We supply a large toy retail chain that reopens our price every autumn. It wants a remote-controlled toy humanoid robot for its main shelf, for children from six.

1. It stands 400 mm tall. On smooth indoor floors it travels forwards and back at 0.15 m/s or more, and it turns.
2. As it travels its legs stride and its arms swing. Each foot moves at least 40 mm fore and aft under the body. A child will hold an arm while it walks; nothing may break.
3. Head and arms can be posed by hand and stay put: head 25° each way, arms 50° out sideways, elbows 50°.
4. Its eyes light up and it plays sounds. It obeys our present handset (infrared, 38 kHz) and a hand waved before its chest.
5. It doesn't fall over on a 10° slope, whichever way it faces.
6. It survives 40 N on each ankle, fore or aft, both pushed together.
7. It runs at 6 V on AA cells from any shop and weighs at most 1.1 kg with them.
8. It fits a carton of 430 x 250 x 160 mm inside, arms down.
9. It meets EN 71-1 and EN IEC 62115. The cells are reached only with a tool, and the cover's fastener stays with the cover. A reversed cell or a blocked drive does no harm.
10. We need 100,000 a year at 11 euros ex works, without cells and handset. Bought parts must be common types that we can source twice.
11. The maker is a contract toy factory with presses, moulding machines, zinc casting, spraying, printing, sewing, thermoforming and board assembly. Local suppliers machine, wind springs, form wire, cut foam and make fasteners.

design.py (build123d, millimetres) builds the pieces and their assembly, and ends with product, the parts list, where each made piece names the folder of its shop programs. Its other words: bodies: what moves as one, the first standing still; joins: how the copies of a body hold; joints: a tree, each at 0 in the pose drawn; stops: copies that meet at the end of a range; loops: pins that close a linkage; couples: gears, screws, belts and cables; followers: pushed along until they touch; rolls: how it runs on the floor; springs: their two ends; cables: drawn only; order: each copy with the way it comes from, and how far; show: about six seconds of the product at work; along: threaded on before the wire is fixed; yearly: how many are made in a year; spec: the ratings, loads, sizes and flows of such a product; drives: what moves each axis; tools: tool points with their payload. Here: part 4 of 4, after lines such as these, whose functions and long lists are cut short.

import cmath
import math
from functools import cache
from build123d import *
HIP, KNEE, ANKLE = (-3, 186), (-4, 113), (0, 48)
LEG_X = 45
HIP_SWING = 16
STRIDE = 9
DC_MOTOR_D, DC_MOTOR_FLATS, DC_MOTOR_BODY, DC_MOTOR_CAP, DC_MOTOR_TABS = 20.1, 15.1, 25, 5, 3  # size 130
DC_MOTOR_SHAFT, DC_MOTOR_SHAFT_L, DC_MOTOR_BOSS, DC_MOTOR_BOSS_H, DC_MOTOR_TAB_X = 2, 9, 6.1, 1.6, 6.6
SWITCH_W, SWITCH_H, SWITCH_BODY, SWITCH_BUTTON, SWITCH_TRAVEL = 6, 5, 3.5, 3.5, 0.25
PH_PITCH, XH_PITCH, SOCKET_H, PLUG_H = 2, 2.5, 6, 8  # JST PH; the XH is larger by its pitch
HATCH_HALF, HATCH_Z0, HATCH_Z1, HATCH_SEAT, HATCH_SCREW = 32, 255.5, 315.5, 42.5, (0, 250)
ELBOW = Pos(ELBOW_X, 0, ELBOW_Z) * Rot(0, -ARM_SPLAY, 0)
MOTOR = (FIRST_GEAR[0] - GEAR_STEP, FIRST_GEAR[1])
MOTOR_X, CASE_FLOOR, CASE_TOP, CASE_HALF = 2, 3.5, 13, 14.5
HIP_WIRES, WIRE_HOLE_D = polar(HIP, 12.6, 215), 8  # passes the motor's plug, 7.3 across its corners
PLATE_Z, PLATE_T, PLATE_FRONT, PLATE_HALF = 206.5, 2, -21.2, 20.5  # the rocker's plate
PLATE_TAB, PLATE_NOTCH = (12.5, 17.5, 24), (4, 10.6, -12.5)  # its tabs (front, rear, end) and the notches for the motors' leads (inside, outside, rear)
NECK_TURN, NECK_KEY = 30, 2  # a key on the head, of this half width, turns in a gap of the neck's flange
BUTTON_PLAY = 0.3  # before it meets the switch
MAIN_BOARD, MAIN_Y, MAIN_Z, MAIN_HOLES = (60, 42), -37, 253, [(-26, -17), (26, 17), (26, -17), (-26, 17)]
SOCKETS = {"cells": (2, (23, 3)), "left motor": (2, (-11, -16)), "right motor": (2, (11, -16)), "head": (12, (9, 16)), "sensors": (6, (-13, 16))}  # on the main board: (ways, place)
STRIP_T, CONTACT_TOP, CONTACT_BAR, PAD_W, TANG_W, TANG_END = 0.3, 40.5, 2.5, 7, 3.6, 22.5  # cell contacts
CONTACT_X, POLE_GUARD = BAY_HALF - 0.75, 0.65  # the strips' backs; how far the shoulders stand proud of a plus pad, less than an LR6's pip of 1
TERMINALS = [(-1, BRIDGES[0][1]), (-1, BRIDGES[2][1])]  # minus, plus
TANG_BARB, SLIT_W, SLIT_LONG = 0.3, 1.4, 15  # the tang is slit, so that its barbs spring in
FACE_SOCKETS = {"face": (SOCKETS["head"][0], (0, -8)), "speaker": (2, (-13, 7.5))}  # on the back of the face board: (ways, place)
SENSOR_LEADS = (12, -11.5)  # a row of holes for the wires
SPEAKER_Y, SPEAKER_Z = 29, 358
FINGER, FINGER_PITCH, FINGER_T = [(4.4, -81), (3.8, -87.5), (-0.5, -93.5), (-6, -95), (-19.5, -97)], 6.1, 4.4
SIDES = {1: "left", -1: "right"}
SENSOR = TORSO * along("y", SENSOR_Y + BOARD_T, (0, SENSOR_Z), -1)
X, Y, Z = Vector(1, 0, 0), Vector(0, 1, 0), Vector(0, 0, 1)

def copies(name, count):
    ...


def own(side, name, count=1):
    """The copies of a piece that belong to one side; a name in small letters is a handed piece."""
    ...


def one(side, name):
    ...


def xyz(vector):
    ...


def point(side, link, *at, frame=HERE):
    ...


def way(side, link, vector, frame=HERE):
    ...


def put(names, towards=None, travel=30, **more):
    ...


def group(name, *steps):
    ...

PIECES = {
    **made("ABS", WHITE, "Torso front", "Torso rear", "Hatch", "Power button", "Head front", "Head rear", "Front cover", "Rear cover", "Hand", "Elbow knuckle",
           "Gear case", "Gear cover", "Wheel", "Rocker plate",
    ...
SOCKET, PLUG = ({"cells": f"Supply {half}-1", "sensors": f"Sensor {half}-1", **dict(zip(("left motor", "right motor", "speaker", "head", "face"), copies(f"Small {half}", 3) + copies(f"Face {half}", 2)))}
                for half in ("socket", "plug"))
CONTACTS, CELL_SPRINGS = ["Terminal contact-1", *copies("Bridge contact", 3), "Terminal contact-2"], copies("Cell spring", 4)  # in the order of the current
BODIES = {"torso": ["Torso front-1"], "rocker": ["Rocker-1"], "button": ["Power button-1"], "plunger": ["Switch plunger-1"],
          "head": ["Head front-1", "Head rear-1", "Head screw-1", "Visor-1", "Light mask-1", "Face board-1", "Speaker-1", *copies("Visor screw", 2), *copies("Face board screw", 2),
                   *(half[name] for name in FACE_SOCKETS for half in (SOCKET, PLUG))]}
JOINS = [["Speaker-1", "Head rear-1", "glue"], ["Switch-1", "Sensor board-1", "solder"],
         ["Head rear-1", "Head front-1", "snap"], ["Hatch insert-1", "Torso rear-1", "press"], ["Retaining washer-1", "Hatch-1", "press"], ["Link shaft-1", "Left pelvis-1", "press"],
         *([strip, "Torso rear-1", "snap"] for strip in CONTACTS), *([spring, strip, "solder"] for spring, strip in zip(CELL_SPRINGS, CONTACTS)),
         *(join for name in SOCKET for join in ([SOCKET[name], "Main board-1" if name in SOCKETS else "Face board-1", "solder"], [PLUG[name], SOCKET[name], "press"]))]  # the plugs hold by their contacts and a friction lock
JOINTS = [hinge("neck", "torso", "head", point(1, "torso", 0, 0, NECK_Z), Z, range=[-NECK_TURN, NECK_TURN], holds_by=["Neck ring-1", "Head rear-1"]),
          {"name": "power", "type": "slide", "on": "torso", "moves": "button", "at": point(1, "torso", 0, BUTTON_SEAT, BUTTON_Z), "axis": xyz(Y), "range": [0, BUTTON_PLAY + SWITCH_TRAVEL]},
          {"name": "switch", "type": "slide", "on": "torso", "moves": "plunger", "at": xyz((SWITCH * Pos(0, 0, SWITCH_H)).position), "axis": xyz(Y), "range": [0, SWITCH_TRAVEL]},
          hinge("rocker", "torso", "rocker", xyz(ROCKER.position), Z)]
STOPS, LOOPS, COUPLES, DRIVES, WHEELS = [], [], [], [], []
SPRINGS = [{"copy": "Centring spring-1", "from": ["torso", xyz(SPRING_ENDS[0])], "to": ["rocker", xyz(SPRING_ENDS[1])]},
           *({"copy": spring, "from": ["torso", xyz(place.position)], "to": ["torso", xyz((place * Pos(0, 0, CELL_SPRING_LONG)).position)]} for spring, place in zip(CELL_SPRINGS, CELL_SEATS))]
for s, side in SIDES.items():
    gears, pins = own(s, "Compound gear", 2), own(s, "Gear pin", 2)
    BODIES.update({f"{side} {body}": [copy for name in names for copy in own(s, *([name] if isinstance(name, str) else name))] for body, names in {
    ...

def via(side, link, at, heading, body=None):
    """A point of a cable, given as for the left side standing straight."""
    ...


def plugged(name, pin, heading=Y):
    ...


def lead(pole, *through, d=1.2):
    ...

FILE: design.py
def motor_lead(s, pole):
    o, tab = 0.7 * pole, (MOTOR[0] + pole * DC_MOTOR_TAB_X, MOTOR[1] + 1)
    end = LEG_X + s * (MOTOR_X - DC_MOTOR_BODY - DC_MOTOR_TABS / 2 - 0.2)
    return lead(pole, plugged(f"{SIDES[s]} motor", 1 if s == pole else 2),
                *(via(s, "torso", (PLATE_NOTCH[0] + 2 + o, PLATE_NOTCH[2] - 2.5, z), -Z) for z in (224, PLATE_Z)), via(s, "torso", (PLATE_NOTCH[0] + 2 + o, -9, 192), -Z), via(s, "torso", (18, HIP_WIRES[0], HIP_WIRES[1] + o), X),
                via(s, "thigh", (36, HIP_WIRES[0], HIP_WIRES[1] + o), X), via(s, "thigh", (LEG_X + o, -14, 165), -Z), via(s, "thigh", (LEG_X + o, -14, 137), -Z),
                via(s, "thigh", (LEG_X + o, -5, 123), (0, 1, -1)), via(s, "thigh", (LEG_X + o, 3, 111), -Z), via(s, "thigh", (LEG_X + o, 1.5, 99), -Z),
                via(s, "shin", (LEG_X - s * 4, 6 + o, 80), -Z), via(s, "shin", (LEG_X - s * 4, o - 1, 46), -Z),
                via(s, "foot", (LEG_X - s * 14, MOTOR[0] + 4 * pole, 32.5), (-s, 0, 0)), via(s, "foot", (end, *tab), -Z))


def cell_lead(pole):
    z = TERMINALS[pole > 0][1] + SLIT_W / 2 + 0.35
    return lead(pole, via(-1, "torso", (CONTACT_X - STRIP_T / 2, TANG_END, z), -Y), via(-1, "torso", (21 + pole, 5, (z + MAIN_Z) / 2 + 2), (0, -1, (MAIN_Z - z) / 25)), plugged("cells", 2 if pole > 0 else 1, -Y))


def speaker_lead(pole):
    return lead(pole, plugged("speaker", 1 if pole > 0 else 2), via(1, "head", (1.4 * pole, SPEAKER_Y - 3.7, SPEAKER_Z - 9), Y))


def face_lead(k):
    """Twelve cores with a plug at each end, in two rows of six through the neck."""
    row, column = k // 6 - 0.5, k % 6 - 2.5
    return lead(0, plugged("head", k + 1), via(-1, "torso", (9 + (k - 5.5) * FINE_WIRE, -8, 295), Z),
                *(via(-1, link, (x + row * FINE_WIRE, -column * FINE_WIRE, z), Z) for link, x, z in (("torso", 6.3, 323), ("head", 3.6, 339))),
                plugged("face", k + 1, -Y), d=FINE_WIRE - 0.1)


def sensor_lead(k):
    x = SENSOR_LEADS[0] + (k - 2.5) * PH_PITCH
    return lead(0, plugged("sensors", 6 - k), via(1, "torso", (x, -20, 274.5), Z), ["torso", xyz((SENSOR * Pos(x, SENSOR_LEADS[1])).position), xyz(-Y)], d=FINE_WIRE)


FINE_WIRE = 0.9

# Rails: 6 V from four AA cells, 2.1 A peak, through a MOSFET that blocks them if they lie backwards, a resettable fuse and a load switch;
# 3.3 V from the main board's regulator, 150 mA, of which controller and store take 20, the two emitters 76 and the face 19.
# The power button toggles a flip-flop that works the load switch: it cuts the drives and all else without the controller, and leaves under 2 uA.
# Each foot's motor hangs on a MOSFET bridge, which also brakes and is interlocked against a short, by a pair of wires down its leg. At stall it takes 0.85 A:
# the controller reads that on a shunt and stops it, and a resettable fuse of its own (holds 0.3 A, trips at 0.6) opens if the controller doesn't.
# The speaker hangs on an amplifier on the 6 V rail (0.3 W, 0.3 A peak), the face's 24 LEDs, a matrix of 6 by 4, on ten lines of the controller;
# both through one harness in the neck, which ends at the face board. The speaker plugs in there.
# The sensor board (two emitters, receiver, power button) has a flat cable of six. The infrared handset is a controller in a case of its own, and is left out.
# Each wire has 10 mm of slack at a joint, which its points leave out
CABLES = [*(run(pole) for run in (cell_lead, speaker_lead) for pole in (1, -1)), *(motor_lead(s, pole) for s in SIDES for pole in (1, -1)),
          *map(face_lead, range(SOCKETS["head"][0])), *map(sensor_lead, range(6))]


def leg_steps(s):
    side, out, gears, wheels, tyres = SIDES[s], X * s, own(s, "Compound gear", 2), own(s, "Wheel", 2), own(s, "Tyre", 2)
    return [group(f"{side} axle", put(one(s, "Drive axle")), put(one(s, "Axle gear"), X)),
            group(f"{side} drive", put(one(s, "Gear case")), put(own(s, "Gear pin", 2), X), put([one(s, "Motor"), one(s, "Motor shaft")], -X), put(one(s, "Pinion"), X),
                  put(gears[0], X), put(gears[1], X), put(f"@{side} axle", X, 50), put(one(s, "Gear cover"), X), put(own(s, "Case screw", 2), X),
                  put(wheels[0], X), put(wheels[1], -X), put(tyres[0], X), put(tyres[1], -X)),
            group(f"{side} sole", put(one(s, "foot outer")), put(f"@{side} drive", -out, 70), put(one(s, "Ballast"), -out, 60), put(one(s, "Idler pin"), -out, 60),
                  *(put(idler, -out, 50) for idler in own(s, "Idler", 2)[::s]), put(one(s, "Foot pin"), -out, 50)),
            # the motor's lead is laid in the open outer shells, and its plug passed through the inner thigh, before the inner shells go on
            group(f"{side} leg", put(f"@{side} sole"), put(one(s, "shin outer"), -out, 70), put(one(s, "thigh outer"), -out, 70), put([one(s, "Thigh pin"), one(s, "Shin pin")], -out, 50),
                  put(one(s, "Lower link"), -out, 50), put(one(s, "rear link"), -out, 50), put(one(s, "thigh inner"), -out, 50), put(own(s, "Thigh screw", 2), -out, 40),
                  put(one(s, "shin inner"), -out, 60), put(own(s, "Shin screw", 3), -out, 60), put(one(s, "Knee guard"), -Vector(way(s, "shin", Y))),
                  put(one(s, "foot inner"), -out, 70), put(own(s, "Foot screw", 2), -out, 40), put(one(s, "Heel guard"), Y, 70)),
            group(f"{side} hip", put(one(s, "pelvis")), put(one(s, "leg lever"), -out, 60, turn={"at": point(s, "torso", 0, *HIP), "axis": xyz(X), "angle": -s * STRIDE - 5}),
                  put(one(s, "Pushrod"), out), put(one(s, "Lever screw"), out))]


def arm_steps(s):
    side, out, inward, back = SIDES[s], X * s, -Vector(way(s, "arm", X, ELBOW)), Vector(way(s, "arm", Y))
    return [group(f"{side} shoulder", put(one(s, "Shoulder hub")), put(one(s, "crank"), -out), put(one(s, "Clutch spring"), -out), put(one(s, "Clutch screw"), -out)),
            group(f"{side} hand", put(one(s, "Hand")), put(one(s, "palm"), inward), put(one(s, "Palm screw"), inward)),
            group(f"{side} forearm", put(one(s, "forearm outer")), put(f"@{side} hand", inward, 40), put(one(s, "Elbow knuckle"), inward), put(one(s, "Elbow washer"), inward),
                  put(one(s, "forearm inner"), inward, 40), put(own(s, "Forearm screw", 2), inward, 40)),
            group(f"{side} arm", put(one(s, "upper arm front")), put(one(s, "Shoulder disc"), -back), put(f"@{side} shoulder", back, 50), put(f"@{side} forearm", back, 60),
                  put(one(s, "Shoulder washer"), back), put(one(s, "upper arm rear"), back, 50), put(own(s, "Arm screw", 2), back, 45))]


def fit_leg(s):
    return [put(f"@{SIDES[s]} leg", X * s, 50), put(one(s, "Hip screw"), X * s, 45)]


ORDER = [*(step for s in SIDES for step in leg_steps(s) + arm_steps(s)),
         group("rocker", put("Rocker plate-1"), put("Rocker-1", Z), put("Rocker screw-1", Z), put("Centring spring-1", Z)),
         group("sensors", put("Sensor board-1"), put(["Switch-1", "Switch plunger-1"], -Y)),
         group("controller", put("Main board-1"), put([SOCKET[name] for name in SOCKETS], Y)),
         group("chest", put("Torso front-1"), put([*copies("Emitter window", 2), "Receiver window-1", "Power button-1"], Y, 60), put("Sensor mask-1", Y, 60), put("@sensors", Y, 60), put(copies("Sensor board screw", 2), Y, 60),
               put("@controller", Y, 60), put(copies("Main board screw", 4), Y, 60), put([PLUG["sensors"], PLUG["head"]], Y, 60)),
         *(group(f"contact {k + 1}", put(CONTACTS[k]), put(spring, X * (-1) ** k)) for k, spring in enumerate(CELL_SPRINGS)),
         group("back", put("Torso rear-1"), put("Hatch insert-1", Y), *(put(f"@contact {k + 1}", Y, 40) for k in range(len(CELL_SPRINGS))), put(CONTACTS[-1], Y, 40)),
         group("display", put("Face board-1"), put([SOCKET[name] for name in FACE_SOCKETS], Y)),
         group("eyes", put("Light mask-1"), put("@display", Y), put(copies("Face board screw", 2), Y)),
         group("face", put("Head front-1"), put("Visor-1", Y, 50), put("@eyes", Y, 50), put(copies("Visor screw", 2), Y)),
         group("skull", put("Head rear-1"), put("Speaker-1", -Y, 50)),
         group("hatch", put("Hatch-1"), put("Retaining washer-1", -Y)),
         # each motor's plug is passed through its open pelvis half, and its lead laid in the plate's notch, before the halves meet; the right leg then covers their screws
         put("@left hip"), put("Link shaft-1", X, 110), *fit_leg(1), put("Hip shaft-1", -X, 100), put("@rocker", -X, 80), put("@right hip", -X, 90), put(copies("Pelvis screw", 2), -X, 40), *fit_leg(-1),
         put("Front cover-1", -Y), put("Rear cover-1", Y, 45), put("Cover screw-1", Y, 50),
         # the chest is screwed to the waist, and the finished arms and the head's harness are laid in its open half bores
         put("@chest", -Y, 70), put(copies("Waist screw", 2), Y, 60), put([PLUG["left motor"], PLUG["right motor"]], Y, 60),
         *(step for s, side in SIDES.items() for step in (put(f"@{side} arm", Y, 70), put(one(s, "Crank pin"), -X * s, 15))),
         put(PLUG["cells"], Y, 60), put("@back", Y, 70), put(copies("Torso screw", 5), Y, 50),
         # the ring goes over the harness's free plug, end first; the head is plugged in while it is open
         put("Neck ring-1", Z), put("@face", -Y, 50), put([PLUG[name] for name in FACE_SOCKETS], Y, 40), put("@skull", Y, 50), put("Head screw-1", Y, 40),
         *(put(cell, Y) for cell in copies("Cell", 4)),
         put("@hatch", path=[[0, 0, -1.5], [0, 30, 0]], turn={"at": point(1, "torso", 0, HATCH_SEAT + 6, HATCH_Z1), "axis": xyz(X), "angle": 9}), put("Hatch screw-1", Y)]

product = {
    "name": "Remote-controlled toy humanoid robot",
    "yearly": 100000,
    "pieces": PIECES, "bodies": BODIES, "joins": JOINS, "joints": JOINTS, "stops": STOPS, "loops": LOOPS, "couples": COUPLES, "springs": SPRINGS, "drives": DRIVES,
    "followers": [{"joint": "switch", "between": ["Switch plunger-1", "Power button-1"], "toward": -1}],
    "tools": [{"on": one(s, "Hand"), "at": point(s, "arm", FINGER[-2][0], 0, FINGER[-2][1], frame=ELBOW), "payload_kg": 0} for s in SIDES],  # the hands grip nothing
    "rolls": {"along": [0, -1, 0], "wheels": WHEELS},
    "cables": CABLES,
    "order": ORDER,
    "show": [{"move": {"power": BUTTON_PLAY + SWITCH_TRAVEL}, "seconds": 0.3}, {"light": True, "move": {"power": 0}, "seconds": 0.3},
             {"move": {"left hip": -HIP_SWING - STRIDE, "roll": 105}, "seconds": 1}, {"move": {"left hip": HIP_SWING - STRIDE, "roll": 240}, "seconds": 1},
             {"move": {"left hip": -HIP_SWING - STRIDE, "roll": 375}, "seconds": 1},
             {"move": {"left hip": -STRIDE, "roll": 445, "neck": NECK_TURN, "left lift": 50, "right lift": 50, "left elbow": 55, "right elbow": 55}, "seconds": 1.3},
             {"move": {"left hip": 0, "roll": 0, "neck": 0, "left lift": 0, "right lift": 0, "left elbow": 0, "right elbow": 0}, "seconds": 3}],
    "spec": {"grams": 725 + 92, "volts": 6}}
